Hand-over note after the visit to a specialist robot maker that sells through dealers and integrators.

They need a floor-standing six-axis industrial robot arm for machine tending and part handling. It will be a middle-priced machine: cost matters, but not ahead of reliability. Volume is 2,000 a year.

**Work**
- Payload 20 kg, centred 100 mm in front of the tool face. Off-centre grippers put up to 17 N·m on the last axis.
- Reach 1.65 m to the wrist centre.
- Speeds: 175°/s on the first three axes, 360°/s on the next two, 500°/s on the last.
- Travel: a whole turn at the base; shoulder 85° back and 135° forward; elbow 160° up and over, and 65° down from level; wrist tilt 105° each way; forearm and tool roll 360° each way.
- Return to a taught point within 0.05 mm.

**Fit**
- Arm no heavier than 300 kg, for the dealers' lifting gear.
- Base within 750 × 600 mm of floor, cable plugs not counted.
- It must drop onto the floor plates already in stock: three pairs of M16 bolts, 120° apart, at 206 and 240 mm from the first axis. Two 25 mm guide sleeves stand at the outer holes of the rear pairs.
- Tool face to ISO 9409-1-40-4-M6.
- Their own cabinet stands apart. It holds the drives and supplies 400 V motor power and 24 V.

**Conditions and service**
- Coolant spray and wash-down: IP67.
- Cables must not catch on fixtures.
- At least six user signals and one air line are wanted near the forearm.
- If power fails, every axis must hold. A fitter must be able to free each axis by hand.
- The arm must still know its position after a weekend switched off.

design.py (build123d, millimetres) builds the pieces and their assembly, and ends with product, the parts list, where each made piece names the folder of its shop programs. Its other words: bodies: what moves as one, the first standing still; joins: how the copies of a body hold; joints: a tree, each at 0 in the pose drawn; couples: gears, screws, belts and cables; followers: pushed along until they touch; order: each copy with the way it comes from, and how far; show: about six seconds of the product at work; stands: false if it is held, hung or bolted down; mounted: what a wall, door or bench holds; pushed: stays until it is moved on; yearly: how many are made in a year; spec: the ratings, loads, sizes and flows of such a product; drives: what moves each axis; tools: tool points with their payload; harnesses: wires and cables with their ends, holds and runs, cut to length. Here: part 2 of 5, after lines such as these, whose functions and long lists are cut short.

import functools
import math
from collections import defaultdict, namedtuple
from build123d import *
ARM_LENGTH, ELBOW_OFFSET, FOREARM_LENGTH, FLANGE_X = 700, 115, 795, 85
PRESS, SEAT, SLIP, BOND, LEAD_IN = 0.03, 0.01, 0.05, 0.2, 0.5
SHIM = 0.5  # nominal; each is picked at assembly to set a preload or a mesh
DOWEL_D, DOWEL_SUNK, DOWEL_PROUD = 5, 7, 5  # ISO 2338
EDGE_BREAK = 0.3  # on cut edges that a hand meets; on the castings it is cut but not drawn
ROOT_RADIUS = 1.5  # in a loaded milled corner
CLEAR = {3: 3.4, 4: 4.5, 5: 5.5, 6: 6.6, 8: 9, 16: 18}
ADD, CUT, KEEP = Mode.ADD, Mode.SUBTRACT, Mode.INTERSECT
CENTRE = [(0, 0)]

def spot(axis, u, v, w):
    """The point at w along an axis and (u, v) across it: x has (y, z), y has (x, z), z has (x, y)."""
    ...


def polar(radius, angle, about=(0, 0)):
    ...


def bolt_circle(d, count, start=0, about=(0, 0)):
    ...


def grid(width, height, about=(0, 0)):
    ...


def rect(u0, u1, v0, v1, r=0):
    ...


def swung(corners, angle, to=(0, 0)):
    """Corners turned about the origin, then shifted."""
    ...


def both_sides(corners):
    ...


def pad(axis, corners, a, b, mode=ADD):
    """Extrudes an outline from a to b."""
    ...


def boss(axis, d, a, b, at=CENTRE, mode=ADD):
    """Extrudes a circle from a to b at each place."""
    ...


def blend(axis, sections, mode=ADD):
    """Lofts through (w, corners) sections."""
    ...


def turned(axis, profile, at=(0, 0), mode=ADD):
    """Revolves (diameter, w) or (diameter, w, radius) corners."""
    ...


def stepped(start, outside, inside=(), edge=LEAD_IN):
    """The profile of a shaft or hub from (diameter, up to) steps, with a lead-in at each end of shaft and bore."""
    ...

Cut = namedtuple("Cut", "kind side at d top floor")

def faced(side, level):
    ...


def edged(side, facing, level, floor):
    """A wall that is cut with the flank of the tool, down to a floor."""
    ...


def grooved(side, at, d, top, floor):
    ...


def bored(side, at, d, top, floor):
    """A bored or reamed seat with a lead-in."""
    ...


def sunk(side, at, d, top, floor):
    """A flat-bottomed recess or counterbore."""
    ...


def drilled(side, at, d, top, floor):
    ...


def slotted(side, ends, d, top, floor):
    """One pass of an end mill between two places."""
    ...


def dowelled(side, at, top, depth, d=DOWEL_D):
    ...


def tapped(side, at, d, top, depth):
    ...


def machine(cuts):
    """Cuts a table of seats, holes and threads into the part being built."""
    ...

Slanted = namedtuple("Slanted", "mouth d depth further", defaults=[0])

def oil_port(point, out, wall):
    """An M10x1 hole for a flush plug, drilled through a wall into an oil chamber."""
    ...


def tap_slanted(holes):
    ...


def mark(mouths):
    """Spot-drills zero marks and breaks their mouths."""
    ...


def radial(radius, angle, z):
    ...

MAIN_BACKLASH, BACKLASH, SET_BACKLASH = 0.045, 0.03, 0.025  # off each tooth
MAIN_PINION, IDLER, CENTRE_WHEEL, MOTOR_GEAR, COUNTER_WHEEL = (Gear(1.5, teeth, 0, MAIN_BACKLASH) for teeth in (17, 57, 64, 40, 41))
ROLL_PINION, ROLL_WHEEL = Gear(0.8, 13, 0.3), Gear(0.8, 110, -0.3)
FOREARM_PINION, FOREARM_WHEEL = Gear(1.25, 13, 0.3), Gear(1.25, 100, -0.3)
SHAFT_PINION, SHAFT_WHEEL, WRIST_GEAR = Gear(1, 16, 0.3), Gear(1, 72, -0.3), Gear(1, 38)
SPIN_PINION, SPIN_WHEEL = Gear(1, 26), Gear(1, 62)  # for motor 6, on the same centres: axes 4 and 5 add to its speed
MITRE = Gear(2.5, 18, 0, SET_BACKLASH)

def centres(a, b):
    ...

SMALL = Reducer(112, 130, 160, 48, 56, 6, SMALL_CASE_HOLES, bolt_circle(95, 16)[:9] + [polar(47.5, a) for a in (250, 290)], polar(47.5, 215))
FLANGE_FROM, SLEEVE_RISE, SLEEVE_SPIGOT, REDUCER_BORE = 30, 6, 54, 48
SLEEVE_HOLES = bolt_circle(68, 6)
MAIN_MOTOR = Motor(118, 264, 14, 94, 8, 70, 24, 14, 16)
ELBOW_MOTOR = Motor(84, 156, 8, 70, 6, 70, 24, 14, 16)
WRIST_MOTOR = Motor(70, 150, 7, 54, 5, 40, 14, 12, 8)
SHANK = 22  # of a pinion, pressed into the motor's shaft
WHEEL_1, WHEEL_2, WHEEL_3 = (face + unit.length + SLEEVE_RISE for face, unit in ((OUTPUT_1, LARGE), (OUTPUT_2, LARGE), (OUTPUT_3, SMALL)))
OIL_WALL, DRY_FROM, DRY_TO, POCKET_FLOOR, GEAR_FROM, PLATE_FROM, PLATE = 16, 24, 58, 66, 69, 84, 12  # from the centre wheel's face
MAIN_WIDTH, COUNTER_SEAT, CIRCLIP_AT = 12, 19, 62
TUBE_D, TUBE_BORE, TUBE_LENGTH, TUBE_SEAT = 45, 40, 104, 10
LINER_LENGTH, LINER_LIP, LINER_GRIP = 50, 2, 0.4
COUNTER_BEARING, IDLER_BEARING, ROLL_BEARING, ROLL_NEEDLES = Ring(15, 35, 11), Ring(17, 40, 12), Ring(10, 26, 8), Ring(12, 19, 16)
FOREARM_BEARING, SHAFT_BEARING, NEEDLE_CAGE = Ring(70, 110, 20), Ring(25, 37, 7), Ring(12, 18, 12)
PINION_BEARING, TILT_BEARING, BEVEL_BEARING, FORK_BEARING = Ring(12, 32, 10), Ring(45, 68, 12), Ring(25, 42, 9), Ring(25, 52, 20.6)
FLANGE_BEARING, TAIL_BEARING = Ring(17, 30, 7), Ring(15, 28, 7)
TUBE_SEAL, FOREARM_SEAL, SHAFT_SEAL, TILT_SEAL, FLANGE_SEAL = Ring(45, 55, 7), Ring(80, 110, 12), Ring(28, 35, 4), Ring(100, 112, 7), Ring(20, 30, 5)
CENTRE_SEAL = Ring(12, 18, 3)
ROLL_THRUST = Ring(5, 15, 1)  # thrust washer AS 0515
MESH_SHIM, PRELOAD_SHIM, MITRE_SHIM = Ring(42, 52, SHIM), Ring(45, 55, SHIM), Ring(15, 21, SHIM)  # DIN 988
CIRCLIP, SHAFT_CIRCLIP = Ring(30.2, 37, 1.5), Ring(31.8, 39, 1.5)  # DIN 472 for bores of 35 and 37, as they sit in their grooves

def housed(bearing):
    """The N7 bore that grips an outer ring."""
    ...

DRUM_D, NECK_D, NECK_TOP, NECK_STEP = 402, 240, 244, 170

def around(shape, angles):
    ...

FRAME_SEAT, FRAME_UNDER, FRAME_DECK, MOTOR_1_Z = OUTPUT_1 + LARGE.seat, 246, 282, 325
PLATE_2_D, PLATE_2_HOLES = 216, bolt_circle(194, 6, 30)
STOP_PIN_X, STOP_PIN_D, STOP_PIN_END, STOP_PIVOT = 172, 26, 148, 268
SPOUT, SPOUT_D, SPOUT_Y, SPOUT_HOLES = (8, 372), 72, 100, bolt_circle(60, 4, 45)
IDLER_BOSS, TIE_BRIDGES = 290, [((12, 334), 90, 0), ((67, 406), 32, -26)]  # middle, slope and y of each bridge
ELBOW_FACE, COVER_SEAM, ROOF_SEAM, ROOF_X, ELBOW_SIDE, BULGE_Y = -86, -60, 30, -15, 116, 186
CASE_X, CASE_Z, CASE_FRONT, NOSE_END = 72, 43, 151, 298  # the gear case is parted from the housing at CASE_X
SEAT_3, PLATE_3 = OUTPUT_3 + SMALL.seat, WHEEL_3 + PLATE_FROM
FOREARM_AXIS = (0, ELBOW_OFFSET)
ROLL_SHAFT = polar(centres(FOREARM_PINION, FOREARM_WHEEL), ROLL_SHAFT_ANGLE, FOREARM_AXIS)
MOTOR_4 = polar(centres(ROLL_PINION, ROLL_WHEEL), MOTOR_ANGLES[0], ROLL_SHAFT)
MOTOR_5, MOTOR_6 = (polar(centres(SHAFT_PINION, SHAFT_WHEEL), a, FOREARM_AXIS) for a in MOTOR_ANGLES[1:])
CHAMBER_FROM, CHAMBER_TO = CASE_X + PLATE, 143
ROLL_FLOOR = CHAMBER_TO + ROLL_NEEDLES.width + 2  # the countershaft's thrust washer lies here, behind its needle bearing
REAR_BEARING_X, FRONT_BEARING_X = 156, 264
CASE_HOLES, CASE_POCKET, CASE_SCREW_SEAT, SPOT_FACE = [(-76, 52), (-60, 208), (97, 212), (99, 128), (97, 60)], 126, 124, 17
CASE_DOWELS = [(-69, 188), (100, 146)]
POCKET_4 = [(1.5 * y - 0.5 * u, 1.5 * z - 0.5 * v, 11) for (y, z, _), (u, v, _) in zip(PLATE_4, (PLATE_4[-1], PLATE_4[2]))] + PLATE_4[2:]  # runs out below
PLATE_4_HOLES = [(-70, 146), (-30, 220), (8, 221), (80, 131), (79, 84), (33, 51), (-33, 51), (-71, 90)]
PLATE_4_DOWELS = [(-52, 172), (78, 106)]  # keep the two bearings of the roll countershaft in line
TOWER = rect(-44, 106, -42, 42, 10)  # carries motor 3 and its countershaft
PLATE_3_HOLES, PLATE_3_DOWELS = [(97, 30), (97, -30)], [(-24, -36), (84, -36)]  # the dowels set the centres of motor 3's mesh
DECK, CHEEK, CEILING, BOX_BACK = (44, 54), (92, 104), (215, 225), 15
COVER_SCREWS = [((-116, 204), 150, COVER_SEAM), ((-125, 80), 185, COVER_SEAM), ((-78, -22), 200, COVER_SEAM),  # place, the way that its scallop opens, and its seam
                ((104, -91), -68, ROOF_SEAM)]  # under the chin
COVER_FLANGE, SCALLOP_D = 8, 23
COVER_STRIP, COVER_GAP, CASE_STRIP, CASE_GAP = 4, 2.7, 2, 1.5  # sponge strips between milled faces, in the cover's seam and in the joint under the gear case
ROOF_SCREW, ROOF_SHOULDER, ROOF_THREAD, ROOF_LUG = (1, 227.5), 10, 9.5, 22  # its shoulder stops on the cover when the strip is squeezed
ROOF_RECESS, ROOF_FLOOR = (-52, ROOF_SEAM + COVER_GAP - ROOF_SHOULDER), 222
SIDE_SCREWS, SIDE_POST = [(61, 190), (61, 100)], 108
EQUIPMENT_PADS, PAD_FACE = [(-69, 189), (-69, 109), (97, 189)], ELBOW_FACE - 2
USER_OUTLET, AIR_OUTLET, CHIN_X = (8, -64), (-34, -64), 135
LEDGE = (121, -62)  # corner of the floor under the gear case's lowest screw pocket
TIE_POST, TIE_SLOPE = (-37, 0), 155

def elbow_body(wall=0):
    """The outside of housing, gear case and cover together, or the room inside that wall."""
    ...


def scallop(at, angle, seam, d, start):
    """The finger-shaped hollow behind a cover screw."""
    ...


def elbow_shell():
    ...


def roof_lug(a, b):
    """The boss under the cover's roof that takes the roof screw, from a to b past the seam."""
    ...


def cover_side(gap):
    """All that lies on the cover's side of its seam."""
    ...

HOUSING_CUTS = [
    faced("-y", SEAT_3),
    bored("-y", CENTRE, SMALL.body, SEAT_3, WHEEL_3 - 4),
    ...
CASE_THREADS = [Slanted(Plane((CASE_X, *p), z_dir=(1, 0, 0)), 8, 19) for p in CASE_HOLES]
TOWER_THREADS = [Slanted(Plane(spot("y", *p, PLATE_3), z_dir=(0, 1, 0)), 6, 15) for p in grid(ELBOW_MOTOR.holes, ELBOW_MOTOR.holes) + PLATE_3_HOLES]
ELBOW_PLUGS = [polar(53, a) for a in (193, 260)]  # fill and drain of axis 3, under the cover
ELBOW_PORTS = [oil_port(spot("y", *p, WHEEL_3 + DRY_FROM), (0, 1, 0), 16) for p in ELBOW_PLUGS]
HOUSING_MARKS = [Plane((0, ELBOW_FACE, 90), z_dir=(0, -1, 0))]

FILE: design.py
@functools.cache
def cast_elbow_housing():
    with BuildPart() as front:
        pad("x", [(-78, 38), (PLATE_3 - 2, 38), (PLATE_3 - 2, DECK[0]), (CHEEK[1], DECK[0], 4), (CHEEK[1], CEILING[1], 10), (-70, CEILING[1]), (-78, 216)], -44, CASE_X - 21)
        pad("y", [(-50, DECK[1]), (BOX_BACK, DECK[1], 30), (BOX_BACK, 240), (-50, 240)], -80, SIDE_POST, CUT)
        pad("z", [(-50, 0), (-44, 0), (-14, SIDE_POST), (-50, SIDE_POST)], 30, 90, CUT)
        pad("x", rect(COVER_SEAM, ROOF_SEAM, CEILING[0], 229), ROOF_X, BOX_BACK - 2)
        pad("x", [(-78, CEILING[0]), (ROOF_SEAM - 2, CEILING[0]), (ROOF_SEAM - 2, 232), (-60, 232)], ROOF_X + 2, CASE_X - 21)
        pad("x", [(-78, 38), (PLATE_3 - 2, 38), (PLATE_3 - 2, DECK[0]), (CHEEK[1], DECK[0], 4), (CHEEK[1], 82), (SIDE_POST, 88), (SIDE_POST, 216), (97, 227),
                  (ROOF_SEAM - 2, 227), (ROOF_SEAM - 2, 233), (-58, 233), (-78, 216)], CASE_X - 22, CASE_X)  # flange for the gear case
        pad("x", rect(-78, PLATE_3 - 2, 38, DECK[0]), CASE_X, CASE_X + 4)  # carries the rounded root of that flange
        behind = [(-76, DECK[1], 4), (CHEEK[0], DECK[1], 14), (CHEEK[0], 190, 6), (70, CEILING[0], 6), (-62, CEILING[0], 4), (-70, 206, 6), (-76, 190, 6)]
        ahead = [(-76, DECK[1], 16), (76, DECK[1], 8), (76, 150, 6), (40, CEILING[0], 6), (-46, CEILING[0], 4), (-46, 186, 6), (-76, 160, 6)]
        blend("x", [(-50, behind), (CASE_X - 44, behind), (CASE_X - 22, ahead), (CASE_X, ahead)], CUT)  # the wrist motors pass here
    with BuildPart() as tower:
        pad("y", TOWER, WHEEL_3 + OIL_WALL, PLATE_3)
        pad("y", rect(-60, 36, -34, 34, 8), WHEEL_3 + DRY_FROM, WHEEL_3 + DRY_TO, CUT)  # cable way
        boss("y", 8, WHEEL_3 + DRY_FROM, WHEEL_3 + DRY_TO, [TIE_POST])
        pad("y", swung([(0, -3), (26, -3), (26, 6), (20, 6), (20, 3), (0, 3)], TIE_SLOPE, TIE_POST), -34, -26)  # tie finger
        pad("y", rect(86, 120, -34, 34, 8), WHEEL_3 + DRY_FROM, WHEEL_3 + DRY_TO, CUT)
    with BuildPart() as hub:
        boss("y", 166, ELBOW_FACE, SEAT_3 + 17)
        boss("y", 112, ELBOW_FACE, WHEEL_3 + DRY_FROM)
        boss("y", 18, ELBOW_FACE, WHEEL_3 + DRY_FROM, ELBOW_PLUGS)
        pad("y", rect(30, 106, -42, 42, 10), ELBOW_FACE, WHEEL_3 + OIL_WALL)
    with BuildPart() as housing:
        add(elbow_shell())
        add(cover_side(0), mode=CUT)
        add([front.part, tower.part, hub.part])
        pad("y", rect(CASE_X, 400, CASE_Z - CASE_GAP, 300, ROOT_RADIUS), -200, 220, CUT)
        pad("y", [(ROOF_X + 6, 245), (ROOF_X + 7, ROOF_FLOOR, 3), (30, ROOF_FLOOR, 20), (CASE_X - 8, 229, 3), (CASE_X - 6, 245)], *ROOF_RECESS, CUT)  # recess in the roof; a bridge crosses it at the joint
        turned("y", [(0, SEAT_3), (SMALL.flange + 2, SEAT_3), (SMALL.flange + 6, ELBOW_FACE), (0, ELBOW_FACE)])
        pad("z", [(LEDGE[0], -80), (141, -80), (148, LEDGE[1]), (*LEDGE, 8)], CASE_Z - 7, CASE_Z - CASE_GAP)
        boss("y", 25, PAD_FACE, ELBOW_FACE + 1, EQUIPMENT_PADS[:2])
        pad("x", rect(-48, 26, -80, -46, 12), CHIN_X - 2, CHIN_X + 3)  # pad of the user outlets
        pad("y", [(-11, -85), (-5, -98, 3), (72, -119, 10), (84, -106), (70, -108)], COVER_SEAM + 4, ROOF_SEAM - 5)  # keel
        boss("y", 22, ELBOW_FACE + 6, COVER_SEAM - 3, [(-85, -6)])  # lug behind the hub
    return housing.part


def make_elbow_housing():
    with BuildPart() as housing:
        add(cast_elbow_housing())
        machine(HOUSING_CUTS)
        tap_slanted(CASE_THREADS + TOWER_THREADS + ELBOW_PORTS)
        mark(HOUSING_MARKS)
    return housing.part


ELBOW_COVER_CUTS = [
    faced("+y", BULGE_Y),
    *[faced("-y", level) for level in (COVER_SEAM, COVER_SEAM + COVER_GAP, ROOF_SEAM)],
    edged("-y", "+x", ROOF_X - COVER_GAP, ROOF_SEAM + COVER_GAP),
    *[faced("-y", level) for level in (ROOF_SEAM + COVER_GAP, SIDE_POST)],
    *[drilled("-y", [at], CLEAR[6], seam, seam + COVER_FLANGE + 1) for at, _, seam in COVER_SCREWS],
    tapped("-y", [ROOF_SCREW], 5, ROOF_SEAM + COVER_GAP, 10.5),
    edged("+x", "+z", CASE_Z - COVER_GAP, CASE_X - COVER_GAP),
    faced("+x", CASE_X - COVER_GAP),
    drilled("+y", SIDE_SCREWS, CLEAR[6], SIDE_POST + 4, SIDE_POST - 1),
]


@functools.cache
def cast_elbow_cover():
    with BuildPart() as cover:
        add(elbow_shell())
        add(cover_side(COVER_GAP), mode=KEEP)
        for at, _, seam in COVER_SCREWS:
            boss("y", 13, seam, seam + COVER_STRIP, [at])
        add(roof_lug(COVER_GAP, 19))
        for x, z in SIDE_SCREWS:
            pad("y", rect(x - 36, x + 8, z - 15, z + 15, 8), SIDE_POST, ELBOW_SIDE - 1)
            ramp = pad("z", [(x - 33, ELBOW_SIDE + 1), (x - 22, SIDE_POST + 4), (x + 7, SIDE_POST + 4), (x + 7, ELBOW_SIDE + 1)], z - 11, z + 11, Mode.PRIVATE)
            add(ramp & pad("y", rect(x - 40, x + 6, z - 10, z + 10, 6), SIDE_POST, ELBOW_SIDE + 2, Mode.PRIVATE), mode=CUT)  # hollows of the side screws
    return cover.part


def make_elbow_cover():
    with BuildPart() as cover:
        add(cast_elbow_cover())
        machine(ELBOW_COVER_CUTS)
    return cover.part


def make_cover_strip():
    """Stuck on all round the cover's seat, inside its screws."""
    with BuildPart() as strip:
        add(elbow_shell())
        add(cover_side(0), mode=KEEP)
        add(cover_side(COVER_GAP + 0.3), mode=CUT)  # drawn almost as squeezed, by a third
        add([scallop(*screw, SCALLOP_D, -1) for screw in COVER_SCREWS], mode=CUT)
        add(roof_lug(0, COVER_GAP + 0.3))
        pad("y", swung(rect(-5, 5, -5, 20, 4.5), 0, ROOF_SCREW), ROOF_SEAM, ROOF_SEAM + COVER_STRIP, CUT)
    return strip.part


def make_case_strip():
    with BuildPart() as strip:
        add(elbow_shell())
        pad("y", [(CASE_X, CASE_Z - CASE_STRIP, ROOT_RADIUS), (400, CASE_Z - CASE_STRIP), (400, CASE_Z), (CASE_X, CASE_Z)], -200, ROOF_SEAM, KEEP)
        x, y = LEDGE
        pad("z", [(x, -80), (x + 5, -80), (x + 5, y - 5, 3), (146, y - 5), (148, y), (x, y, 8)], CASE_Z - CASE_STRIP, CASE_Z)
    return strip.part


# Both seats of the forearm's bearings are turned in one chucking, and are the datum of the countershaft's seat and the dowels.
NOSE_SEATS = [bored("+x", [FOREARM_AXIS], housed(FOREARM_BEARING), NOSE_END, FRONT_BEARING_X), bored("-x", [FOREARM_AXIS], housed(FOREARM_BEARING), CHAMBER_TO, REAR_BEARING_X + FOREARM_BEARING.width)]
GEAR_CASE_CUTS = [
    faced("-x", CASE_X),
    Cut("pocket", "-x", [], POCKET_4, CASE_X, CHAMBER_FROM),
    sunk("-x", [FOREARM_AXIS], 129, CHAMBER_FROM, CHAMBER_TO),
    sunk("-x", [ROLL_SHAFT], 94, CHAMBER_FROM, CHAMBER_TO),
    sunk("-x", [MOTOR_4], 20, CHAMBER_FROM, CHAMBER_FROM + 15),
    bored("-x", [ROLL_SHAFT], ROLL_NEEDLES.outside - PRESS, CHAMBER_TO, CHAMBER_TO + ROLL_NEEDLES.width),
    sunk("-x", [ROLL_SHAFT], ROLL_THRUST.outside, CHAMBER_TO + ROLL_NEEDLES.width, ROLL_FLOOR),
    dowelled("-x", PLATE_4_DOWELS, CHAMBER_FROM, DOWEL_SUNK),
    tapped("-x", PLATE_4_HOLES, 5, CHAMBER_FROM, 12),
    drilled("-x", CASE_HOLES, CLEAR[8], CASE_X, CASE_SCREW_SEAT + 1),
    dowelled("-x", CASE_DOWELS, CASE_X, DOWEL_PROUD + 0.5),
    faced("+x", NOSE_END),
    *NOSE_SEATS,
    sunk("+x", CASE_HOLES, SPOT_FACE, CASE_FRONT, CASE_SCREW_SEAT),
    faced("-z", CASE_Z),
]
# The gear chamber is sealed off from the nose and the forearm and is filled to five sixths, so its wheels dip in every pose.
CASE_PORTS = [oil_port((110, 40, 232.5), (0, 0, 1), 13), oil_port((112, ELBOW_SIDE, 186), (0, 1, 0), 33), oil_port((112, ELBOW_FACE, 128), (0, -1, 0), 24),  # fill, level and drain
              Slanted(Plane(spot("x", *polar(79.5, 143, FOREARM_AXIS), 230), z_dir=spot("x", *polar(1, 143), 0)), 10, 14, 2)]  # grease for the forearm's bearings
CASE_PAD = Slanted(Plane(spot("y", *EQUIPMENT_PADS[2], PAD_FACE), z_dir=(0, -1, 0)), 6, 10)
CASE_MARKS = [Plane((NOSE_END - 4, 0, ELBOW_OFFSET + 67.6), z_dir=spot("y", *polar(1, 57), 0))]


@functools.cache
def cast_gear_case():
    with BuildPart() as case:
        add(elbow_body())
        pad("y", rect(CASE_X, 400, CASE_Z, 300), -200, ELBOW_SIDE, KEEP)
        turned("x", [(0, 140), (140, 140), (140, CASE_FRONT - 1), (0, CASE_FRONT - 1)], FOREARM_AXIS)
        turned("x", [(0, CASE_FRONT - 1), (142, CASE_FRONT - 1), (162, CASE_FRONT + 2), (158, 256), (154, 257), (153, 280, 12), (130, NOSE_END), (0, NOSE_END)], FOREARM_AXIS)  # nose
        turned("x", [(0, 145), (38, 145), (36, 166, 4), (0, 166)], ROLL_SHAFT)
        turned("x", [(0, 145), (20, 145), (18, 158, 2), (0, 158)], (-60, 176))  # boss beside the nose
        boss("y", 25, PAD_FACE, ELBOW_FACE + 1, EQUIPMENT_PADS[2:])
        pad("y", [(CHAMBER_FROM + 3, 245), (CHAMBER_FROM + 5, 228, 3), (124, 228, 3), (130, 245)], *ROOF_RECESS, CUT)  # recess in the roof
        pad("y", [(56, 77, 2), (78, 106, 2), (138, 102, 2), (148, 56, 2), (144, 38, 2), (108, 29, 2), (80, 66, 8)], -122, ELBOW_FACE - 1)  # stop lug of axis 3
        pad("y", [(80, 68), (80, 104), (136, 100), (140, 56), (100, 46)], ELBOW_FACE - 2, ELBOW_FACE + 2)
        blend("y", [(-123, [(98, 68, 4), (96, 92, 4), (150, 90, 4), (150, 52, 4), (114, 44, 4)]), (-98, [(101, 69, 4), (99, 89, 4), (150, 87, 4), (150, 55, 4), (116, 47, 4)])], CUT)
        turned("x", [(0, 130), (100, 130), (100, 184), (140, 192, 6), (136, 248, 6), (100, 256), (100, NOSE_END), (0, NOSE_END)], FOREARM_AXIS, CUT)
        for y, z in CASE_HOLES:
            pad("x", rect(y - 9 - 20 * (y < 0), y + 9 + 20 * (y > 0), z - 12 - 20 * (z < 55), z + 12 + 20 * (z > 200), 8), CASE_POCKET, CASE_FRONT + 1, CUT)  # screw pockets
    return case.part


def make_gear_case():
    with BuildPart() as case:
        add(cast_gear_case())
        pad("x", POCKET_4, CASE_X, CHAMBER_FROM, CUT)
        machine(GEAR_CASE_CUTS)
        tap_slanted([*CASE_PORTS, CASE_PAD])
        mark(CASE_MARKS)
    return case.part


# ================================================================ forearm and wrist (origin: the wrist centre)
WRIST_FACE, TUBE_OUTSIDE, TUBE_FLATS = -170, 90, 70
FOREARM_END = REAR_BEARING_X + SHIM - FOREARM_LENGTH
FOREARM_SHOULDER = FRONT_BEARING_X + FOREARM_BEARING.width - FOREARM_LENGTH
COLLAR_X = NOSE_END + 2 - FOREARM_LENGTH
WRIST_SECTION = both_sides([(26, -62, 14), (59, -48, 18), (59, 0, 100), (54, 54, 16)])
WRIST_HOLES, WRIST_SCREW_SEAT = [(-41, 41), (0, 46), (41, 41), (-13, -52), (13, -52)], WRIST_FACE - 16
WRIST_POCKET, SEAT_CUTTER = WRIST_SCREW_SEAT - 2, 10
WRIST_DOWELS = [(-21, 48), (0, -53)]
FOREARM_WHEEL_HOLES = bolt_circle(54, 10)
FOREARM_JOURNAL = [(FOREARM_BEARING.bore + SEAT, FOREARM_END + 22), (69, FOREARM_SHOULDER - 22), (FOREARM_BEARING.bore + SEAT, COLLAR_X - 4)]
SEAL_SET_BACK = 2.5 + SHAFT_SEAL.width  # from a bearing of the hollow shaft to the back of its seal
# The hollow shaft is located by its front bearing, under a circlip. The rear one floats in a G7 bore, which also centres the forearm's gear
FIXED_BEARING_X, FLOATING_BEARING_X, FLOAT = WRIST_FACE - 15 - SHAFT_BEARING.width, FOREARM_END + 4, 1
FLOATING_BORE, GEAR_SPIGOT = round(SHAFT_BEARING.outside + 2 * SEAT, 2), SHAFT_BEARING.outside + SEAT
FLOATING_FLOOR, SHAFT_CIRCLIP_X = FLOATING_BEARING_X + SHAFT_BEARING.width + FLOAT, FIXED_BEARING_X + SHAFT_BEARING.width
PINION_Y = 32
PINION_DROP = math.sqrt(centres(WRIST_GEAR, WRIST_GEAR) ** 2 - PINION_Y ** 2)  # offset of the face gear pinions
PINION_5, PINION_6 = (PINION_Y, -PINION_DROP), (-PINION_Y, -PINION_DROP)
FOREARM_MARKS = [Plane((COLLAR_X + 3, 0, 58.1), z_dir=spot("y", *polar(1, 74), 0))]
FOREARM_BORES = [bored("-x", CENTRE, FLOATING_BORE, FOREARM_END, FLOATING_FLOOR), bored("-x", CENTRE, SHAFT_SEAL.outside, FLOATING_FLOOR, FLOATING_FLOOR - FLOAT + SEAL_SET_BACK)]
FOREARM_CUTS = [
    faced("+x", WRIST_FACE),
    bored("+x", CENTRE, housed(SHAFT_BEARING), WRIST_FACE, FIXED_BEARING_X),
    bored("+x", CENTRE, SHAFT_SEAL.outside, FIXED_BEARING_X, FIXED_BEARING_X - SEAL_SET_BACK),
    grooved("+x", CENTRE, SHAFT_CIRCLIP.outside, SHAFT_CIRCLIP_X + SHAFT_CIRCLIP.width + 0.1, SHAFT_CIRCLIP_X),
    sunk("+x", [PINION_5, PINION_6], 20, WRIST_FACE, WRIST_FACE - 15),  # for the pinions' end screws
    drilled("+x", WRIST_HOLES, CLEAR[8], WRIST_FACE, WRIST_SCREW_SEAT - 1),
    dowelled("+x", WRIST_DOWELS, WRIST_FACE, DOWEL_PROUD + 0.5),
    faced("-x", FOREARM_END),
    *FOREARM_BORES,
    tapped("-x", FOREARM_WHEEL_HOLES, 6, FOREARM_END, 14),
    *[slotted(side, [(WRIST_SCREW_SEAT - SEAT_CUTTER / 2, y) for y in ends], SEAT_CUTTER, top, floor)  # seats of the wrist screws' washers
      for side, ends, top, floor in (("+z", (-60, -32.5), 55, 32.5), ("+z", (-8.5, 8.5), 55, 37.5), ("+z", (32.5, 60), 55, 32.5), ("-z", (21.5, -21.5), -63, -43.5))],
]


@functools.cache
def cast_forearm():
    neck = both_sides([(18, -45, 20), (TUBE_FLATS / 2, -29, 14), (TUBE_FLATS / 2 + 0.5, 0, 100), (TUBE_FLATS / 2, 45, 30)])
    with BuildPart() as forearm:
        turned("x", [(0, COLLAR_X), (118, COLLAR_X), (114, COLLAR_X + 7, 4), (TUBE_OUTSIDE + 2, COLLAR_X + 24, 20), (TUBE_OUTSIDE - 2, -232), (0, -232)])
        for y in (-1, 1):
            pad("z", [(-440, y * 50), (-432, y * TUBE_FLATS / 2, 6), (-230, y * TUBE_FLATS / 2), (-230, y * 50)], -50, 50, CUT)  # flats
        blend("x", [(-236, neck), (-192, WRIST_SECTION), (WRIST_FACE, WRIST_SECTION)])
        turned("x", stepped(FOREARM_END, FOREARM_JOURNAL + [(FOREARM_SEAL.bore, COLLAR_X + 2)]))
        for y, z in WRIST_HOLES[:3]:
            pad("x", rect(y - 10 - 20 * (y < 0), y + 10 + 20 * (y > 0), z - 8, z + 30, 8), -232, WRIST_POCKET, CUT)  # screw pockets
        pad("x", rect(-23, 23, -80, -44, 6), -234, WRIST_POCKET, CUT)
        turned("x", [(0, FOREARM_END), (31, FOREARM_END), (31, FOREARM_END + 22), (50, FOREARM_END + 32), (50, COLLAR_X - 10), (56, COLLAR_X + 10), (56, -232), (62, -212, 4), (54, -205, 4), (31, -203), (31, WRIST_FACE), (0, WRIST_FACE)], mode=CUT)
    return forearm.part


def make_forearm():
    with BuildPart() as forearm:
        add(cast_forearm())
        machine(FOREARM_CUTS)
        mark(FOREARM_MARKS)
    return forearm.part


FORK_FACE, FORK_D, FORK_BOSS, FORK_GAP, COVER_FACE = 55, 146, -78, 24, 66
CARTRIDGE_D, GEAR_ROOM_FLOOR, CARTRIDGE_TO = 36, -137, -67
# A cartridge is held by its collar alone, which stands NIP proud of its seat under a retainer of its own; the far end is free
COLLAR_D, COLLAR, NIP, CARTRIDGE_FLOOR = 41, 3, 0.06, CARTRIDGE_TO + 0.5
RETAINER_LUGS, RETAINER_ANGLES = [polar(27, a) for a in (-77, 77)], (138, 42)
RETAINER_HOLES = [p for where, angle in zip((PINION_5, PINION_6), RETAINER_ANGLES) for p in swung(RETAINER_LUGS, angle, where)]
DRUM_HALF, FORK_SEAT, FORK_CAP_X = 22, -50, -70
WRIST_COVER_HOLES = bolt_circle(135, 9, 180)
COVER_DOWELS = [polar(67.5, a) for a in (160, 320)]
WRIST_PLUG, WRIST_SPOTS = (-116, 24), [(-98, 8), (-98, -20)]
FORK_MARKS = [Plane((0, -FORK_GAP / 2 - 4, 62.3))]
FORK_CUTS = [
    faced("+y", FORK_FACE),
    bored("+y", CENTRE, 123, FORK_FACE, DRUM_HALF),
    bored("+y", CENTRE, TILT_SEAL.outside, DRUM_HALF, -DRUM_HALF),
    bored("+y", CENTRE, housed(FORK_BEARING), -49, FORK_SEAT - FORK_BEARING.width - SHIM),
    sunk("+y", CENTRE, MESH_SHIM.bore, FORK_SEAT - FORK_BEARING.width - SHIM, -72.5),
    sunk("+y", WRIST_SPOTS, 16, 60, 55),
    tapped("+y", WRIST_COVER_HOLES, 4, FORK_FACE, 10),
    sunk("+y", [WRIST_PLUG], 18, 60, 54),
    tapped("+y", [WRIST_PLUG], 10, 54, 14),
    faced("-x", WRIST_FACE),
    faced("-x", GEAR_ROOM_FLOOR),
    sunk("-x", [PINION_5, PINION_6], COLLAR_D + 0.5, GEAR_ROOM_FLOOR, GEAR_ROOM_FLOOR + COLLAR),
    bored("-x", [PINION_5, PINION_6], CARTRIDGE_D, GEAR_ROOM_FLOOR + COLLAR, CARTRIDGE_FLOOR),
    sunk("-x", [PINION_5, PINION_6], 26, CARTRIDGE_FLOOR, CARTRIDGE_TO + 1),
    sunk("-x", [PINION_5, PINION_6], 19, CARTRIDGE_TO + 1, -36),
    bored("-x", CENTRE, 30, GEAR_ROOM_FLOOR, FORK_CAP_X),  # reaches the flange shaft's screw
    sunk("-x", CENTRE, 28.5, FORK_CAP_X, -52),
    tapped("-x", WRIST_HOLES, 8, WRIST_FACE, 19),
    tapped("-x", RETAINER_HOLES, 5, GEAR_ROOM_FLOOR, 12),
    dowelled("-x", WRIST_DOWELS, WRIST_FACE, DOWEL_SUNK),
    dowelled("+y", COVER_DOWELS, FORK_FACE, DOWEL_SUNK),
]


@functools.cache
def cast_wrist_fork():
    waist = both_sides([(26, -58, 14), (54, -46, 18), (54.5, 0, 100), (50, 52, 16)])
    with BuildPart() as fork:
        blend("x", [(WRIST_FACE, WRIST_SECTION), (-132, WRIST_SECTION), (-76, waist), (-20, waist)])
        turned("y", [(0, FORK_FACE), (FORK_D, FORK_FACE), (FORK_D, 34, 8), (126, FORK_GAP / 2), (124, -26, 10), (114, -55, 5), (78, -62, 4), (68, FORK_BOSS, 2), (0, FORK_BOSS)])
        pad("z", [(-128, -54), (-124, -60), (-32, -74), (32, -73), (50, -69, 3), (57, -51), (0, -50)], -3, 3)  # rib
        pad("y", [(0, 0), *[polar(110, a) for a in (-135, -60, 0, 60, 135)]], -FORK_GAP / 2, FORK_GAP / 2, CUT)
        turned("y", [(0, -49), (101, -49, 2), (101, 0), (0, 0)], mode=CUT)  # room of the turn wheel
        scoop = boss("x", 70, FORK_D / 2 + 0.5, 110, mode=Mode.PRIVATE)
        add([scoop.rotate(Axis.Y, a) for a in (-122, 122)], mode=CUT)  # room for the flange at full tilt
        pad("x", both_sides([(54, -43, 20), (54, 8, 11), (28, 37, 11)]), WRIST_FACE, GEAR_ROOM_FLOOR, CUT)  # spur gear room
        pad("x", both_sides([(8, -22, 4), (8, 2, 6), (22, 14, 4), (44, 14, 4), (44, 26, 4), (24, 42, 6)]), GEAR_ROOM_FLOOR, -78, CUT)  # oil room
    return fork.part


def make_wrist_fork():
    with BuildPart() as fork:
        add(cast_wrist_fork())
        machine(FORK_CUTS)
        mark(FORK_MARKS)
    return fork.part


# ================================================================ gears and shafts (each about its own z axis)
def tip(gear):
    return gear.module * (gear.teeth + 2 + 2 * gear.shift)


def half_tooth(gear, r):
    """Half the angle that an involute tooth takes up at a radius."""
    m, z, shift, backlash = gear
    pressure = math.radians(20)
    at_r = math.acos(min(1, m * z / 2 * math.cos(pressure) / r))
    thickness = m * (math.pi / 2 + 2 * shift * math.tan(pressure)) - backlash
    return math.degrees(thickness / (m * z) + math.tan(pressure) - pressure - math.tan(at_r) + at_r)


def cut_teeth(gear, a, b):
    """Cuts spur teeth into a turned blank, the first on +x."""
    top, root = tip(gear) / 2 + 0.05, tip(gear) / 2 - 2.25 * gear.module
    foot = max(root, gear.module * gear.teeth / 2 * math.cos(math.radians(20)))
    edges, pitch = [], 360 / gear.teeth
    for k in range(gear.teeth):
        rise, fall, following = ([Vector(polar(r, n * pitch + s * half_tooth(gear, r))) for r in (root, foot, (foot + top) / 2, top)] for n, s in ((k, -1), (k, 1), (k + 1, -1)))
        edges += [Edge.make_three_point_arc(*rise[1:]), Edge.make_line(rise[3], fall[3]), Edge.make_three_point_arc(*fall[:0:-1]), Edge.make_line(fall[0], following[0])]
        if foot > root:
            edges += [Edge.make_line(rise[0], rise[1]), Edge.make_line(fall[1], fall[0])]
    gaps = Face(Wire.make_circle(top + 2), [Wire(edges)]).moved(Pos(0, 0, a))
    extrude(gaps, b - a, dir=(0, 0, 1), mode=CUT)


# A turned piece: its profile, its teeth (gear, from, to), its holes and its zero marks.
Round = namedtuple("Round", "profile teeth cuts marks", defaults=[None, [], []])


def round_piece(piece):
    with BuildPart() as part:
        turned("z", piece.profile)
        if piece.teeth:
            cut_teeth(*piece.teeth)
        if piece.cuts:
            machine(piece.cuts)
        if piece.marks:
            mark(piece.marks)
    return part.part


def coned(profile, d, w, length):
    """Gives the shoulder at (d, w) a shallow lead-in, over which a seal's lip rides."""
    k, cone = profile.index((d, w)), [(d - abs(length) * 2 / 3, w), (d, w + length)]
    return profile[:k] + (cone if length > 0 else cone[::-1]) + profile[k + 1:]


def broken(profile, d):
    """Breaks both edges of the collar of that diameter."""
    k = [corner[0] for corner in profile].index(d)
    a, b = profile[k][1], profile[k + 1][1]
    return profile[:k] + [(d - 2 * EDGE_BREAK, a), (d, a + EDGE_BREAK), (d, b - EDGE_BREAK), (d - 2 * EDGE_BREAK, b)] + profile[k + 2:]


def spacer(bore, outside, length):
    return Round(stepped(0, [(outside, length)], [(bore, length)], 0.3))


def shank(motor):
    return motor.socket + (PRESS if motor.socket > 10 else 2 * SEAT)


def motor_pinion(motor, gear, neck, a, b):
    """A pinion whose shank is pressed into a motor's shaft; z = 0 is that shaft's end."""
    return Round(stepped(-SHANK, [(shank(motor), 0), (neck, a), (tip(gear), b)]), (gear, a, b))


def wheel(gear, bore, before, width, after=None):
    """A wheel with a (diameter, length) hub before its teeth, and perhaps one after; z = 0 is the first hub's face."""
    a = before[1] if before else 0
    steps = ([before] if before else []) + [(tip(gear), a + width)] + ([(after[0], a + width + after[1])] if after else [])
    return Round(stepped(0, steps, [(bore + SEAT - PRESS, steps[-1][1])]), (gear, a, a + width))


PINION_1_REACH = MOTOR_1_Z - MAIN_MOTOR.reach - WHEEL_1 + 1
WHEEL_6_X, WHEEL_5_X, WHEEL_4_X, THRUST = 99, 112, 127, 3  # along the gear case
GEAR_5_END = WRIST_FACE + 13 + FOREARM_LENGTH
# The centre shaft's needles run in the hollow shaft's two gears, in G6 bores beyond the ends of that shaft, where no press fit closes them.
# Behind each cage a seal faces the oil of that end.
RACE_D, RACE_DEPTH, END_GAP = NEEDLE_CAGE.outside + SEAT, NEEDLE_CAGE.width + 0.4 + CENTRE_SEAL.width, 0.3
SHAFT_FROM, SHAFT_TO = WHEEL_5_X + RACE_DEPTH + END_GAP, GEAR_5_END - RACE_DEPTH - END_GAP
CENTRE_SEAT, IDLER_SPIGOT, IDLER_TOP = 10, 3, IDLER_BOSS - WHEEL_1 + 3
FOREARM_HUB, COUNTER_SPAN = REAR_BEARING_X - WHEEL_4_X, CIRCLIP_AT - COUNTER_SEAT - 2 * COUNTER_BEARING.width
FOREARM_SCREW_SEAT, TRACK_WIDTH = FOREARM_HUB - 8.5, FOREARM_JOURNAL[-1][1] - FOREARM_SHOULDER

CABLE_TUBE = Round(stepped(0, [(TUBE_D + 2 * PRESS, TUBE_SEAT), (TUBE_D + 2, TUBE_SEAT + 2), (TUBE_D, TUBE_LENGTH)], [(TUBE_BORE, TUBE_LENGTH)], 0.8))
CABLE_LINER = Round([(TUBE_BORE - 0.6, -LINER_LENGTH), (TUBE_BORE + LINER_GRIP, 0), (TUBE_D - 1, 0), (TUBE_D - 1.1, LINER_LIP, 1),
                     (TUBE_BORE - 3, LINER_LIP, 2), (TUBE_BORE - 4, -LINER_LENGTH)])
INPUT_WHEEL = Round(stepped(0, [(tip(CENTRE_WHEEL), MAIN_WIDTH)], [(SLEEVE_SPIGOT, 6), (80, MAIN_WIDTH)]), (CENTRE_WHEEL, 0, MAIN_WIDTH), [drilled("+z", SLEEVE_HOLES, CLEAR[5], 6, -1)])
# The idler grips its bearing with an N7 bore and hangs on it by a shoulder; cap and screw clamp the inner ring to the pin.
IDLER_WHEEL = Round(stepped(0, [(tip(IDLER), MAIN_WIDTH), (46, MAIN_WIDTH + 2)], [(housed(IDLER_BEARING), MAIN_WIDTH), (35, MAIN_WIDTH + 2)]), (IDLER, 0, MAIN_WIDTH))
IDLER_PIN = Round(stepped(IDLER_SPIGOT + 0.2, [(IDLER_BEARING.bore - SEAT, MAIN_WIDTH), (20 + PRESS, IDLER_BOSS - WHEEL_1), (23, IDLER_TOP)]), None, [
    sunk("+z", CENTRE, 9.5, IDLER_TOP, IDLER_TOP - 6), drilled("+z", CENTRE, CLEAR[5], IDLER_TOP - 6, IDLER_SPIGOT - 1)])
IDLER_CAP = Round(stepped(-2, [(21.5, 0), (IDLER_BEARING.bore + SEAT, IDLER_SPIGOT)], edge=0.3), None, [tapped("+z", CENTRE, 5, IDLER_SPIGOT, 7)])
SWING_PINION = motor_pinion(MAIN_MOTOR, MAIN_PINION, 21, PINION_1_REACH - MAIN_WIDTH - 2, PINION_1_REACH)
ARM_PINION = motor_pinion(MAIN_MOTOR, MOTOR_GEAR, 24, 1, 1 + MAIN_WIDTH)
COUNTERSHAFT = Round(stepped(-1, [(tip(MAIN_PINION), MAIN_WIDTH + 1), (19, COUNTER_SEAT), (COUNTER_BEARING.bore + SEAT, GEAR_FROM + MAIN_WIDTH)]), (MAIN_PINION, -1, MAIN_WIDTH + 1))
COUNTER_GEAR = wheel(COUNTER_WHEEL, COUNTER_BEARING.bore, (20, GEAR_FROM - POCKET_FLOOR), MAIN_WIDTH)
ROLL_MOTOR_PINION = motor_pinion(WRIST_MOTOR, ROLL_PINION, 8.8, 2, 13)
ROLL_GEAR = wheel(ROLL_WHEEL, ROLL_BEARING.bore, (13.5, 3), 9)
ROLL_SHAFT_END = ROLL_FLOOR - ROLL_THRUST.width - END_GAP - CHAMBER_FROM
ROLL_COUNTERSHAFT = Round(stepped(-ROLL_BEARING.width, [(ROLL_BEARING.bore + SEAT, 12), (13, 42), (tip(FOREARM_PINION), 58), (ROLL_NEEDLES.bore - SEAT, ROLL_SHAFT_END)]), (FOREARM_PINION, 42, 58))

# The gear chamber's seal runs on this wheel's hub.
FOREARM_GEAR = Round(coned(stepped(0, [(tip(FOREARM_WHEEL), 14), (FOREARM_SEAL.bore, FOREARM_HUB), (GEAR_SPIGOT, FOREARM_HUB + 3)], [(32, FOREARM_HUB + 3)]), FOREARM_SEAL.bore, FOREARM_HUB, -3),
                     (FOREARM_WHEEL, 0, 14), [sunk("-z", FOREARM_WHEEL_HOLES, 11, 0, FOREARM_SCREW_SEAT), drilled("-z", FOREARM_WHEEL_HOLES, CLEAR[6], FOREARM_SCREW_SEAT, FOREARM_HUB + 1)])
SEAL_TRACK = Round(stepped(0, [(FOREARM_SEAL.bore, TRACK_WIDTH)], [(FOREARM_BEARING.bore - PRESS, TRACK_WIDTH)], 1))
TILT_MOTOR_PINION = motor_pinion(WRIST_MOTOR, SHAFT_PINION, 12, 27, 41)
TURN_MOTOR_PINION = motor_pinion(WRIST_MOTOR, SPIN_PINION, 12, 14, 26)
HUB_BORE, WHEEL_5_LENGTH, GEAR_5_LENGTH = SHAFT_BEARING.bore + SEAT - PRESS, FLOATING_BEARING_X + FOREARM_LENGTH - WHEEL_5_X, GEAR_5_END - SHAFT_CIRCLIP_X - FOREARM_LENGTH
HOLLOW_SHAFT_WHEEL = Round(stepped(0, [(tip(SHAFT_WHEEL), 12), (31, WHEEL_5_LENGTH - 3), (28, WHEEL_5_LENGTH)], [(RACE_D, RACE_DEPTH), (HUB_BORE, WHEEL_5_LENGTH)], 0.3), (SHAFT_WHEEL, 0, 12))
CENTRE_SHAFT_WHEEL = wheel(SPIN_WHEEL, CENTRE_SEAT, None, 10)
HOLLOW_SHAFT_GEAR = Round(stepped(0, [(27.6, 2.5), (33, GEAR_5_LENGTH - 10), (tip(WRIST_GEAR), GEAR_5_LENGTH)], [(HUB_BORE, GEAR_5_LENGTH - RACE_DEPTH), (RACE_D, GEAR_5_LENGTH)], 0.3),
                          (WRIST_GEAR, GEAR_5_LENGTH - 10, GEAR_5_LENGTH))
CENTRE_SHAFT_GEAR = wheel(WRIST_GEAR, CENTRE_SEAT, None, 10)
PINION_GEAR, PINION_GEAR_LENGTH = wheel(WRIST_GEAR, PINION_BEARING.bore + SEAT, (16.5, 7), 10, (16.5, 20)), 37
THRUST_WASHER = spacer(12.1, 24, THRUST - 0.1)
INNER_SPACER, OUTER_SPACER = spacer(15.1, 19, COUNTER_SPAN), spacer(30.5, COUNTER_BEARING.outside - 0.1, COUNTER_SPAN)


def make_cable_tube():
    return round_piece(CABLE_TUBE)


def make_cable_liner():
    return round_piece(CABLE_LINER)


def make_inner_spacer():
    return round_piece(INNER_SPACER)


def make_outer_spacer():
    return round_piece(OUTER_SPACER)


def make_idler_cap():
    return round_piece(IDLER_CAP)


def make_seal_track():
    return round_piece(SEAL_TRACK)


def make_centre_wheel():
    return round_piece(INPUT_WHEEL)


def make_idler():
    return round_piece(IDLER_WHEEL)


def make_idler_pin():
    return round_piece(IDLER_PIN)


def make_swing_pinion():
    return round_piece(SWING_PINION)


def make_arm_pinion():
    return round_piece(ARM_PINION)


def make_countershaft():
    return round_piece(COUNTERSHAFT)


def make_counter_gear():
    return round_piece(COUNTER_GEAR)


def make_roll_motor_pinion():
    return round_piece(ROLL_MOTOR_PINION)


def make_roll_gear():
    return round_piece(ROLL_GEAR)


def make_roll_countershaft():
    return round_piece(ROLL_COUNTERSHAFT)


def make_forearm_gear():
    return round_piece(FOREARM_GEAR)


def make_tilt_motor_pinion():
    return round_piece(TILT_MOTOR_PINION)


def make_turn_motor_pinion():
    return round_piece(TURN_MOTOR_PINION)


def make_hollow_shaft_wheel():
    return round_piece(HOLLOW_SHAFT_WHEEL)


def make_centre_shaft_wheel():
    return round_piece(CENTRE_SHAFT_WHEEL)


def make_hollow_shaft_gear():
    return round_piece(HOLLOW_SHAFT_GEAR)


def make_centre_shaft_gear():
    return round_piece(CENTRE_SHAFT_GEAR)


def make_pinion_gear():
    return round_piece(PINION_GEAR)


def make_thrust_washer():
    return round_piece(THRUST_WASHER)


CENTRE_END = 7.5  # length of a seat on the centre shaft
HOLLOW_LENGTH = SHAFT_TO - SHAFT_FROM
CENTRE_LENGTH = GEAR_5_END - WHEEL_5_X + 2 * (THRUST + CENTRE_END)
HOLLOW_BODY = [x + FOREARM_LENGTH - SHAFT_FROM for x in (FLOATING_BEARING_X + SHAFT_BEARING.width, FIXED_BEARING_X)]  # between its bearings
HOLLOW_SHAFT = Round(coned(coned(stepped(0, [(SHAFT_BEARING.bore + SEAT, HOLLOW_BODY[0]), (SHAFT_SEAL.bore, HOLLOW_BODY[1]), (SHAFT_BEARING.bore + SEAT, HOLLOW_LENGTH)], [(17, HOLLOW_LENGTH)]),
                                 SHAFT_SEAL.bore, HOLLOW_BODY[0], 1.5), SHAFT_SEAL.bore, HOLLOW_BODY[1], -1.5))
CENTRE_SHAFT = Round(coned(coned(stepped(0, [(CENTRE_SEAT + SEAT, CENTRE_END), (NEEDLE_CAGE.bore, CENTRE_LENGTH - CENTRE_END), (CENTRE_SEAT + SEAT, CENTRE_LENGTH)]),
                                 NEEDLE_CAGE.bore, CENTRE_END, 1.2), NEEDLE_CAGE.bore, CENTRE_LENGTH - CENTRE_END, -1.2))


def make_hollow_shaft():
    return round_piece(HOLLOW_SHAFT)


def make_centre_shaft():
    return round_piece(CENTRE_SHAFT)


# ---------------------------------------------------------------- wrist gearing
STARTS, THREAD_PITCH, THREAD_D, THREAD_TIP, THREAD_ROOT, THREAD_WIDTH, THREAD_PLAY, FLANK = 3, 5, 15, 17.1, 12.3, 2.7, 2 * SET_BACKLASH, 30
FaceGear = namedtuple("FaceGear", "teeth inside outside hand pinion_end")
TILT_FACE, TURN_FACE = FaceGear(45, 92, 120, 1, -41.5), FaceGear(40, 74, 96, -1, -30.5)
FACE_PLANE, FACE_TIP, FACE_ROOT = PINION_Y + THREAD_D / 2, 1.1, -1.5
TILT_HUB_D, TILT_HUB_Y, TILT_WHEEL_SEAT, TILT_HOLES = 84, 44 - SHIM, -4.5, bolt_circle(76, 10, 18)
PINION_JOURNAL = CARTRIDGE_TO - GEAR_ROOM_FLOOR + PINION_GEAR_LENGTH - 0.5
PINION_CUTS = [tapped("-z", CENTRE, 6, -PINION_JOURNAL, 12)]  # a stud in here draws the gear on, and a screw then keeps it
PINION_SOFT = 16  # so much of that end is stopped off from carburising
TILT_WHEEL = Round([(66, -9.5), (112, -9.5), (TILT_FACE.outside, -6), (TILT_FACE.outside, FACE_TIP), (TILT_FACE.inside, FACE_TIP), (TILT_FACE.inside, -2.5), (TILT_HUB_D, -2.5), (TILT_HUB_D, TILT_WHEEL_SEAT), (66, TILT_WHEEL_SEAT)],
                   None, [drilled("+z", TILT_HOLES, CLEAR[4], TILT_WHEEL_SEAT, -10.5)])
TURN_PRESS = 0.05  # this short seat carries all the torque of axis 6; the wheel is pressed on warm
TURN_BORE, TURN_HUB = FORK_BEARING.bore + SEAT - TURN_PRESS, FORK_SEAT + FACE_PLANE
TURN_WHEEL = Round([(TURN_BORE, TURN_HUB), (33, TURN_HUB), (33, -7.5), (94, -7.5), (TURN_FACE.outside, -6.5), (TURN_FACE.outside, FACE_TIP), (TURN_FACE.inside, FACE_TIP), (TURN_FACE.inside, -2.5), (26, -2.5), (TURN_BORE, -3)])


def half_thread(d):
    """Half the thread's width along the pinion, at a diameter."""
    return (THREAD_WIDTH - (d - THREAD_D) * math.tan(math.radians(FLANK))) / 2


def tooth_line(gear, u):
    """The point of a face wheel's groove that meets the pinion's crest at u, along the pinion."""
    roll = gear.hand * gear.teeth * THREAD_PITCH / 360
    return swung([(u, -gear.hand * PINION_DROP)], -(u - CARTRIDGE_TO) / roll)[0]


def tooth_stations(gear, count):
    first, last = (-math.sqrt((d / 2) ** 2 - PINION_DROP ** 2) for d in (gear.outside + 6, gear.inside - 4))
    return [first + (last - first) * k / (count - 1) for k in range(count)]


def flank_point(gear, radius, height, side):
    """The furthest that the thread reaches round the wheel at a radius and height, as the two roll together."""
    def reached(across):
        v, below = across - gear.hand * PINION_DROP, THREAD_D / 2 - height
        u = -math.sqrt(radius ** 2 - v ** 2)
        crest = u - gear.hand * STARTS * THREAD_PITCH * math.atan2(across, below) / math.tau - side * (half_thread(2 * math.hypot(across, below)) + THREAD_PLAY / 2)
        return 180 + math.degrees(math.atan(v / u)) - (crest - CARTRIDGE_TO) * 360 / (gear.hand * gear.teeth * THREAD_PITCH)
    return Vector(*polar(radius, max((reached(k / 20) for k in range(-80, 81)), key=lambda angle: side * gear.hand * angle)), height)


def groove_flank(gear, u, height, side):
    """The flank's point in the section square to the groove at u."""
    middle = Vector(tooth_line(gear, u))
    along, radius = (Vector(tooth_line(gear, u + 0.01)) - middle).normalized(), middle.length
    for _ in range(4):
        radius -= (flank_point(gear, radius, height, side) - middle).dot(along) * along.dot(middle.normalized())
    point = flank_point(gear, radius, height, side)
    return point - along * (point - middle).dot(along)


def face_wheel(blank, gear):
    sections = []
    for u in tooth_stations(gear, 6):
        left, right = ([groove_flank(gear, u, height, side) for height in (-FACE_TIP, 0, FACE_TIP + 0.2)] for side in (-1, 1))
        root = (left[0] + right[0]) / 2 + Vector(0, 0, FACE_TIP + FACE_ROOT)
        sections.append(Face(Wire([Edge.make_spline(left), Edge.make_line(left[-1], right[-1]), Edge.make_spline(right[::-1]), Edge.make_three_point_arc(right[0], root, left[0])])))
    with BuildPart() as part:
        add(round_piece(blank))
        add(around(loft(sections, mode=Mode.PRIVATE), [360 * k / gear.teeth for k in range(gear.teeth)]), mode=CUT)
    return part.part


def face_pinion(gear):
    """z = 0 is the shoulder where the three-start thread begins."""
    lead, length = STARTS * THREAD_PITCH, gear.pinion_end - CARTRIDGE_TO

    def crest(d):
        return half_thread(d) * 360 / lead

    flank, edges = [THREAD_ROOT + (THREAD_TIP - THREAD_ROOT) * k / 4 for k in range(5)], []
    for a in range(0, 360, 360 // STARTS):
        edges += [Edge.make_spline([Vector(polar(d / 2, a + s * crest(d))) for d in flank]) for s in (-1, 1)]
        edges.append(Edge.make_three_point_arc(*[polar(THREAD_TIP / 2, a + s * crest(THREAD_TIP)) for s in (-1, 0, 1)]))
        edges.append(Edge.make_three_point_arc(*[polar(THREAD_ROOT / 2, a + 180 / STARTS + s * (180 / STARTS - crest(THREAD_ROOT))) for s in (-1, 0, 1)]))
    with BuildPart() as pinion:
        add(Solid.extrude_linear_with_rotation(Face(Wire(edges)), (0, 0, 0), (0, 0, length), gear.hand * 360 * length / lead))
        turned("z", [(0, -PINION_JOURNAL), (11, -PINION_JOURNAL), (12 + SEAT, LEAD_IN - PINION_JOURNAL), (12 + SEAT, 0), (0, 0)])
        machine(PINION_CUTS)
    return pinion.part


def make_tilt_wheel():
    return face_wheel(TILT_WHEEL, TILT_FACE)


def make_turn_wheel():
    return face_wheel(TURN_WHEEL, TURN_FACE)


def make_tilt_pinion():
    return face_pinion(TILT_FACE)


def make_turn_pinion():
    return face_pinion(TURN_FACE)


MITRE_TOE, MITRE_BACK, MITRE_BORE = 14, 29.5, MITRE_SHIM.bore + SEAT - PRESS  # from the apex
MITRE_BLANK = [(MITRE_BORE + 1, MITRE_TOE), (32.8, MITRE_TOE), (47, 20.1), (47, 21.5), (38, 26), (24, 26), (24, MITRE_BACK - 0.3), (23.4, MITRE_BACK),
               (MITRE_BORE + 1, MITRE_BACK), (MITRE_BORE, MITRE_BACK - LEAD_IN), (MITRE_BORE, MITRE_TOE + LEAD_IN)]


def mitre_gap():
    """One flank and the round root of a tooth gap, at the heel."""
    spur = MITRE._replace(teeth=MITRE.teeth * math.sqrt(2))

    def point(height, side):
        r = spur.module * (spur.teeth / 2 + height)
        out, across = polar(r, side * (180 / spur.teeth - half_tooth(spur, r)))
        return Vector(out / math.sqrt(2), across, MITRE.module * MITRE.teeth - out / math.sqrt(2))

    return Edge.make_spline([point(height, 1) for height in (1.2, 0.8, 0.4, 0, -0.3, -0.55, -0.75)]), Edge.make_three_point_arc(point(-0.75, 1), point(-1.2, 0), point(-0.75, -1))


def make_mitre_gear():
    """z = 0 is the apex; a gap lies on +x."""
    flank, root = mitre_gap()
    other = flank.mirror(Plane.XZ)
    heel = Face(Wire([flank, root, other, Edge.make_line(other @ 0, flank @ 0)]))
    sections = [scale(heel, share, about=(0, 0, 0)) for share in (0.52, 1.1)]
    with BuildPart() as gear:
        turned("z", MITRE_BLANK)
        add(around(loft(sections, ruled=True, mode=Mode.PRIVATE), [360 * k / MITRE.teeth for k in range(MITRE.teeth)]), mode=CUT)
    return gear.part


CARTRIDGE_LENGTH = CARTRIDGE_TO - GEAR_ROOM_FLOOR
CARTRIDGE = Round(stepped(-NIP, [(COLLAR_D, COLLAR), (CARTRIDGE_D - 2 * SEAT, CARTRIDGE_LENGTH)],
                          [(housed(PINION_BEARING), PINION_BEARING.width), (27, CARTRIDGE_LENGTH - PINION_BEARING.width), (housed(PINION_BEARING), CARTRIDGE_LENGTH)], 0.3))
BEVEL_SEAT, TILT_SEAT, FLANGE_BEARING_X = MITRE_BACK + SHIM, 28, 34.5  # where the bearings begin, from the wrist centre
TAIL_END = -FLANGE_BEARING_X - TAIL_BEARING.width
# These two are faced to suit at assembly, and set the preload of their bearing pairs.
PINION_SPACER, TAIL_SPACER = Round(rect(12.4, 16, 0, CARTRIDGE_LENGTH - 2 * PINION_BEARING.width)), spacer(15.1, 19, FLANGE_BEARING_X - MITRE_BACK)
# The bevel shaft stands in the fork on two rows of balls, back to back, and is the tilt housing's second trunnion; z is from the wrist centre.
BEVEL_SHAFT = Round(stepped(MITRE_TOE, [(MITRE_SHIM.bore + SEAT, BEVEL_SEAT), (BEVEL_BEARING.bore + SEAT, BEVEL_SEAT + BEVEL_BEARING.width), (30, FACE_PLANE + 2.5), (FORK_BEARING.bore + SEAT, FORK_BEARING.width - FORK_SEAT)]))
TILT_HOUSING = Round([*stepped(-38.5, [(62, -DRUM_HALF), (TILT_SEAL.bore, DRUM_HALF), (TILT_HUB_D - 2 * SEAT, TILT_HUB_Y)])[:-2],
                      (housed(TILT_BEARING) + 1, TILT_HUB_Y), (housed(TILT_BEARING), TILT_HUB_Y - LEAD_IN), (housed(TILT_BEARING), TILT_SEAT),
                      (65, TILT_SEAT), (65, -10), (51, -22), (41, -27), (37, -27), (37, -BEVEL_SEAT),  # room of the mitre gears
                      (housed(BEVEL_BEARING), -BEVEL_SEAT), (housed(BEVEL_BEARING), -38), (housed(BEVEL_BEARING) + 1, -38.5)], None, [
    tapped("+z", TILT_HOLES, 4, TILT_HUB_Y, 9),
    bored("+x", CENTRE, housed(FLANGE_BEARING), 51, FLANGE_BEARING_X),
    sunk("+x", CENTRE, 24, FLANGE_BEARING_X, 27),
    bored("-x", CENTRE, housed(TAIL_BEARING), -51, -FLANGE_BEARING_X),
    sunk("-x", CENTRE, 24, -FLANGE_BEARING_X, -27)], [radial(TILT_SEAL.bore / 2, -90, -8), radial(TILT_SEAL.bore / 2, -45, 0)])
FLANGE_D = 63
# Tool face to ISO 9409-1-40-4-M6: 50 h8 pilot, 25 H7 bore, 6 H7 dowel hole
TOOL_FLANGE = Round(broken(stepped(TAIL_END + 0.2, [(15 + SEAT, SHIM - MITRE_TOE), (17 + SEAT, FLANGE_BEARING_X + FLANGE_BEARING.width), (FLANGE_SEAL.bore, 74.5), (FLANGE_D, FLANGE_X - 4), (50, FLANGE_X)],
                                   [(0, FLANGE_X - 6), (25, FLANGE_X)]), FLANGE_D), None, [
    tapped("+z", bolt_circle(40, 4, 45), 6, FLANGE_X, 12.5),
    bored("+z", [(0, 20)], 6, FLANGE_X, FLANGE_X - 12),
    tapped("-z", CENTRE, 5, TAIL_END + 0.2, 12)], [radial(FLANGE_D / 2, 90, FLANGE_X - 7.2)])
COVER_SHOULDER = TILT_SEAT + TILT_BEARING.width + SHIM
WRIST_COVER = Round([(0, TILT_SEAT), (TILT_BEARING.bore - 1, TILT_SEAT), (TILT_BEARING.bore + SEAT, TILT_SEAT + LEAD_IN), (TILT_BEARING.bore + SEAT, COVER_SHOULDER), (54, COVER_SHOULDER), (54, FORK_FACE),
                     (FORK_D, FORK_FACE), (FORK_D, 61), (138, 63.5), (88, COVER_FACE), (0, COVER_FACE)], None, [
    sunk("+z", WRIST_COVER_HOLES, 8.5, COVER_FACE, FORK_FACE + 4),
    drilled("+z", WRIST_COVER_HOLES, CLEAR[4], FORK_FACE + 4, FORK_FACE - 1),
    dowelled("-z", [(u, -v) for u, v in COVER_DOWELS], FORK_FACE, DOWEL_PROUD + 0.5)])


def make_pinion_cartridge():
    return round_piece(CARTRIDGE)


def make_pinion_spacer():
    return round_piece(PINION_SPACER)


def make_tail_spacer():
    return round_piece(TAIL_SPACER)


def make_bevel_shaft():
    return round_piece(BEVEL_SHAFT)


def make_tilt_housing():
    return round_piece(TILT_HOUSING)


def make_tool_flange():
    return round_piece(TOOL_FLANGE)


def make_wrist_cover():
    return round_piece(WRIST_COVER)


# ================================================================ plates, rings and small fittings
STOP_PIN = Round(stepped(STOP_PIN_END - STOP_PIVOT, [(STOP_PIN_D, 12)], edge=1.5), None, [drilled("+x", CENTRE, 10.2, STOP_PIN_D / 2 + 0.5, -STOP_PIN_D / 2 - 1)])
CAM_RING = Round(stepped(0, [(256, 13)], [(NECK_D + BOND, 13)], 1))
SCALE_RING, SCALE_RING_Z = Round(stepped(0, [(248, 7)], [(NECK_D + BOND, 7)])), 198
SPOUT_CAP = Round(stepped(-3, [(47, 0), (SPOUT_D, 8)], [(0, 3), (44, 8)]), None, [sunk("+z", SPOUT_HOLES, 8, 8, 4), drilled("+z", SPOUT_HOLES, CLEAR[4], 4, -1)])
SHOULDER_PLATE = Round(stepped(0, [(PLATE_2_D, PLATE)], [(MAIN_MOTOR.pilot, PLATE)]), None, [
    sunk("+z", PLATE_2_HOLES, 14, PLATE, 5),
    drilled("+z", PLATE_2_HOLES, CLEAR[8], 5, -1),
    tapped("+z", grid(MAIN_MOTOR.holes, MAIN_MOTOR.holes), 8, PLATE, PLATE + 2.5),
    drilled("+z", [(-56, -12), (-56, 12)], 22, PLATE, -1)])
ELBOW_PLATE_CUTS = [
    bored("+z", CENTRE, ELBOW_MOTOR.pilot, PLATE, -0.5),
    dowelled("+z", [(u, -v) for u, v in PLATE_3_DOWELS], PLATE, PLATE + 0.5),
    drilled("+z", grid(ELBOW_MOTOR.holes, ELBOW_MOTOR.holes) + PLATE_3_HOLES, CLEAR[6], PLATE, -1),
]
WRIST_MOTORS = [MOTOR_4, MOTOR_5, MOTOR_6]
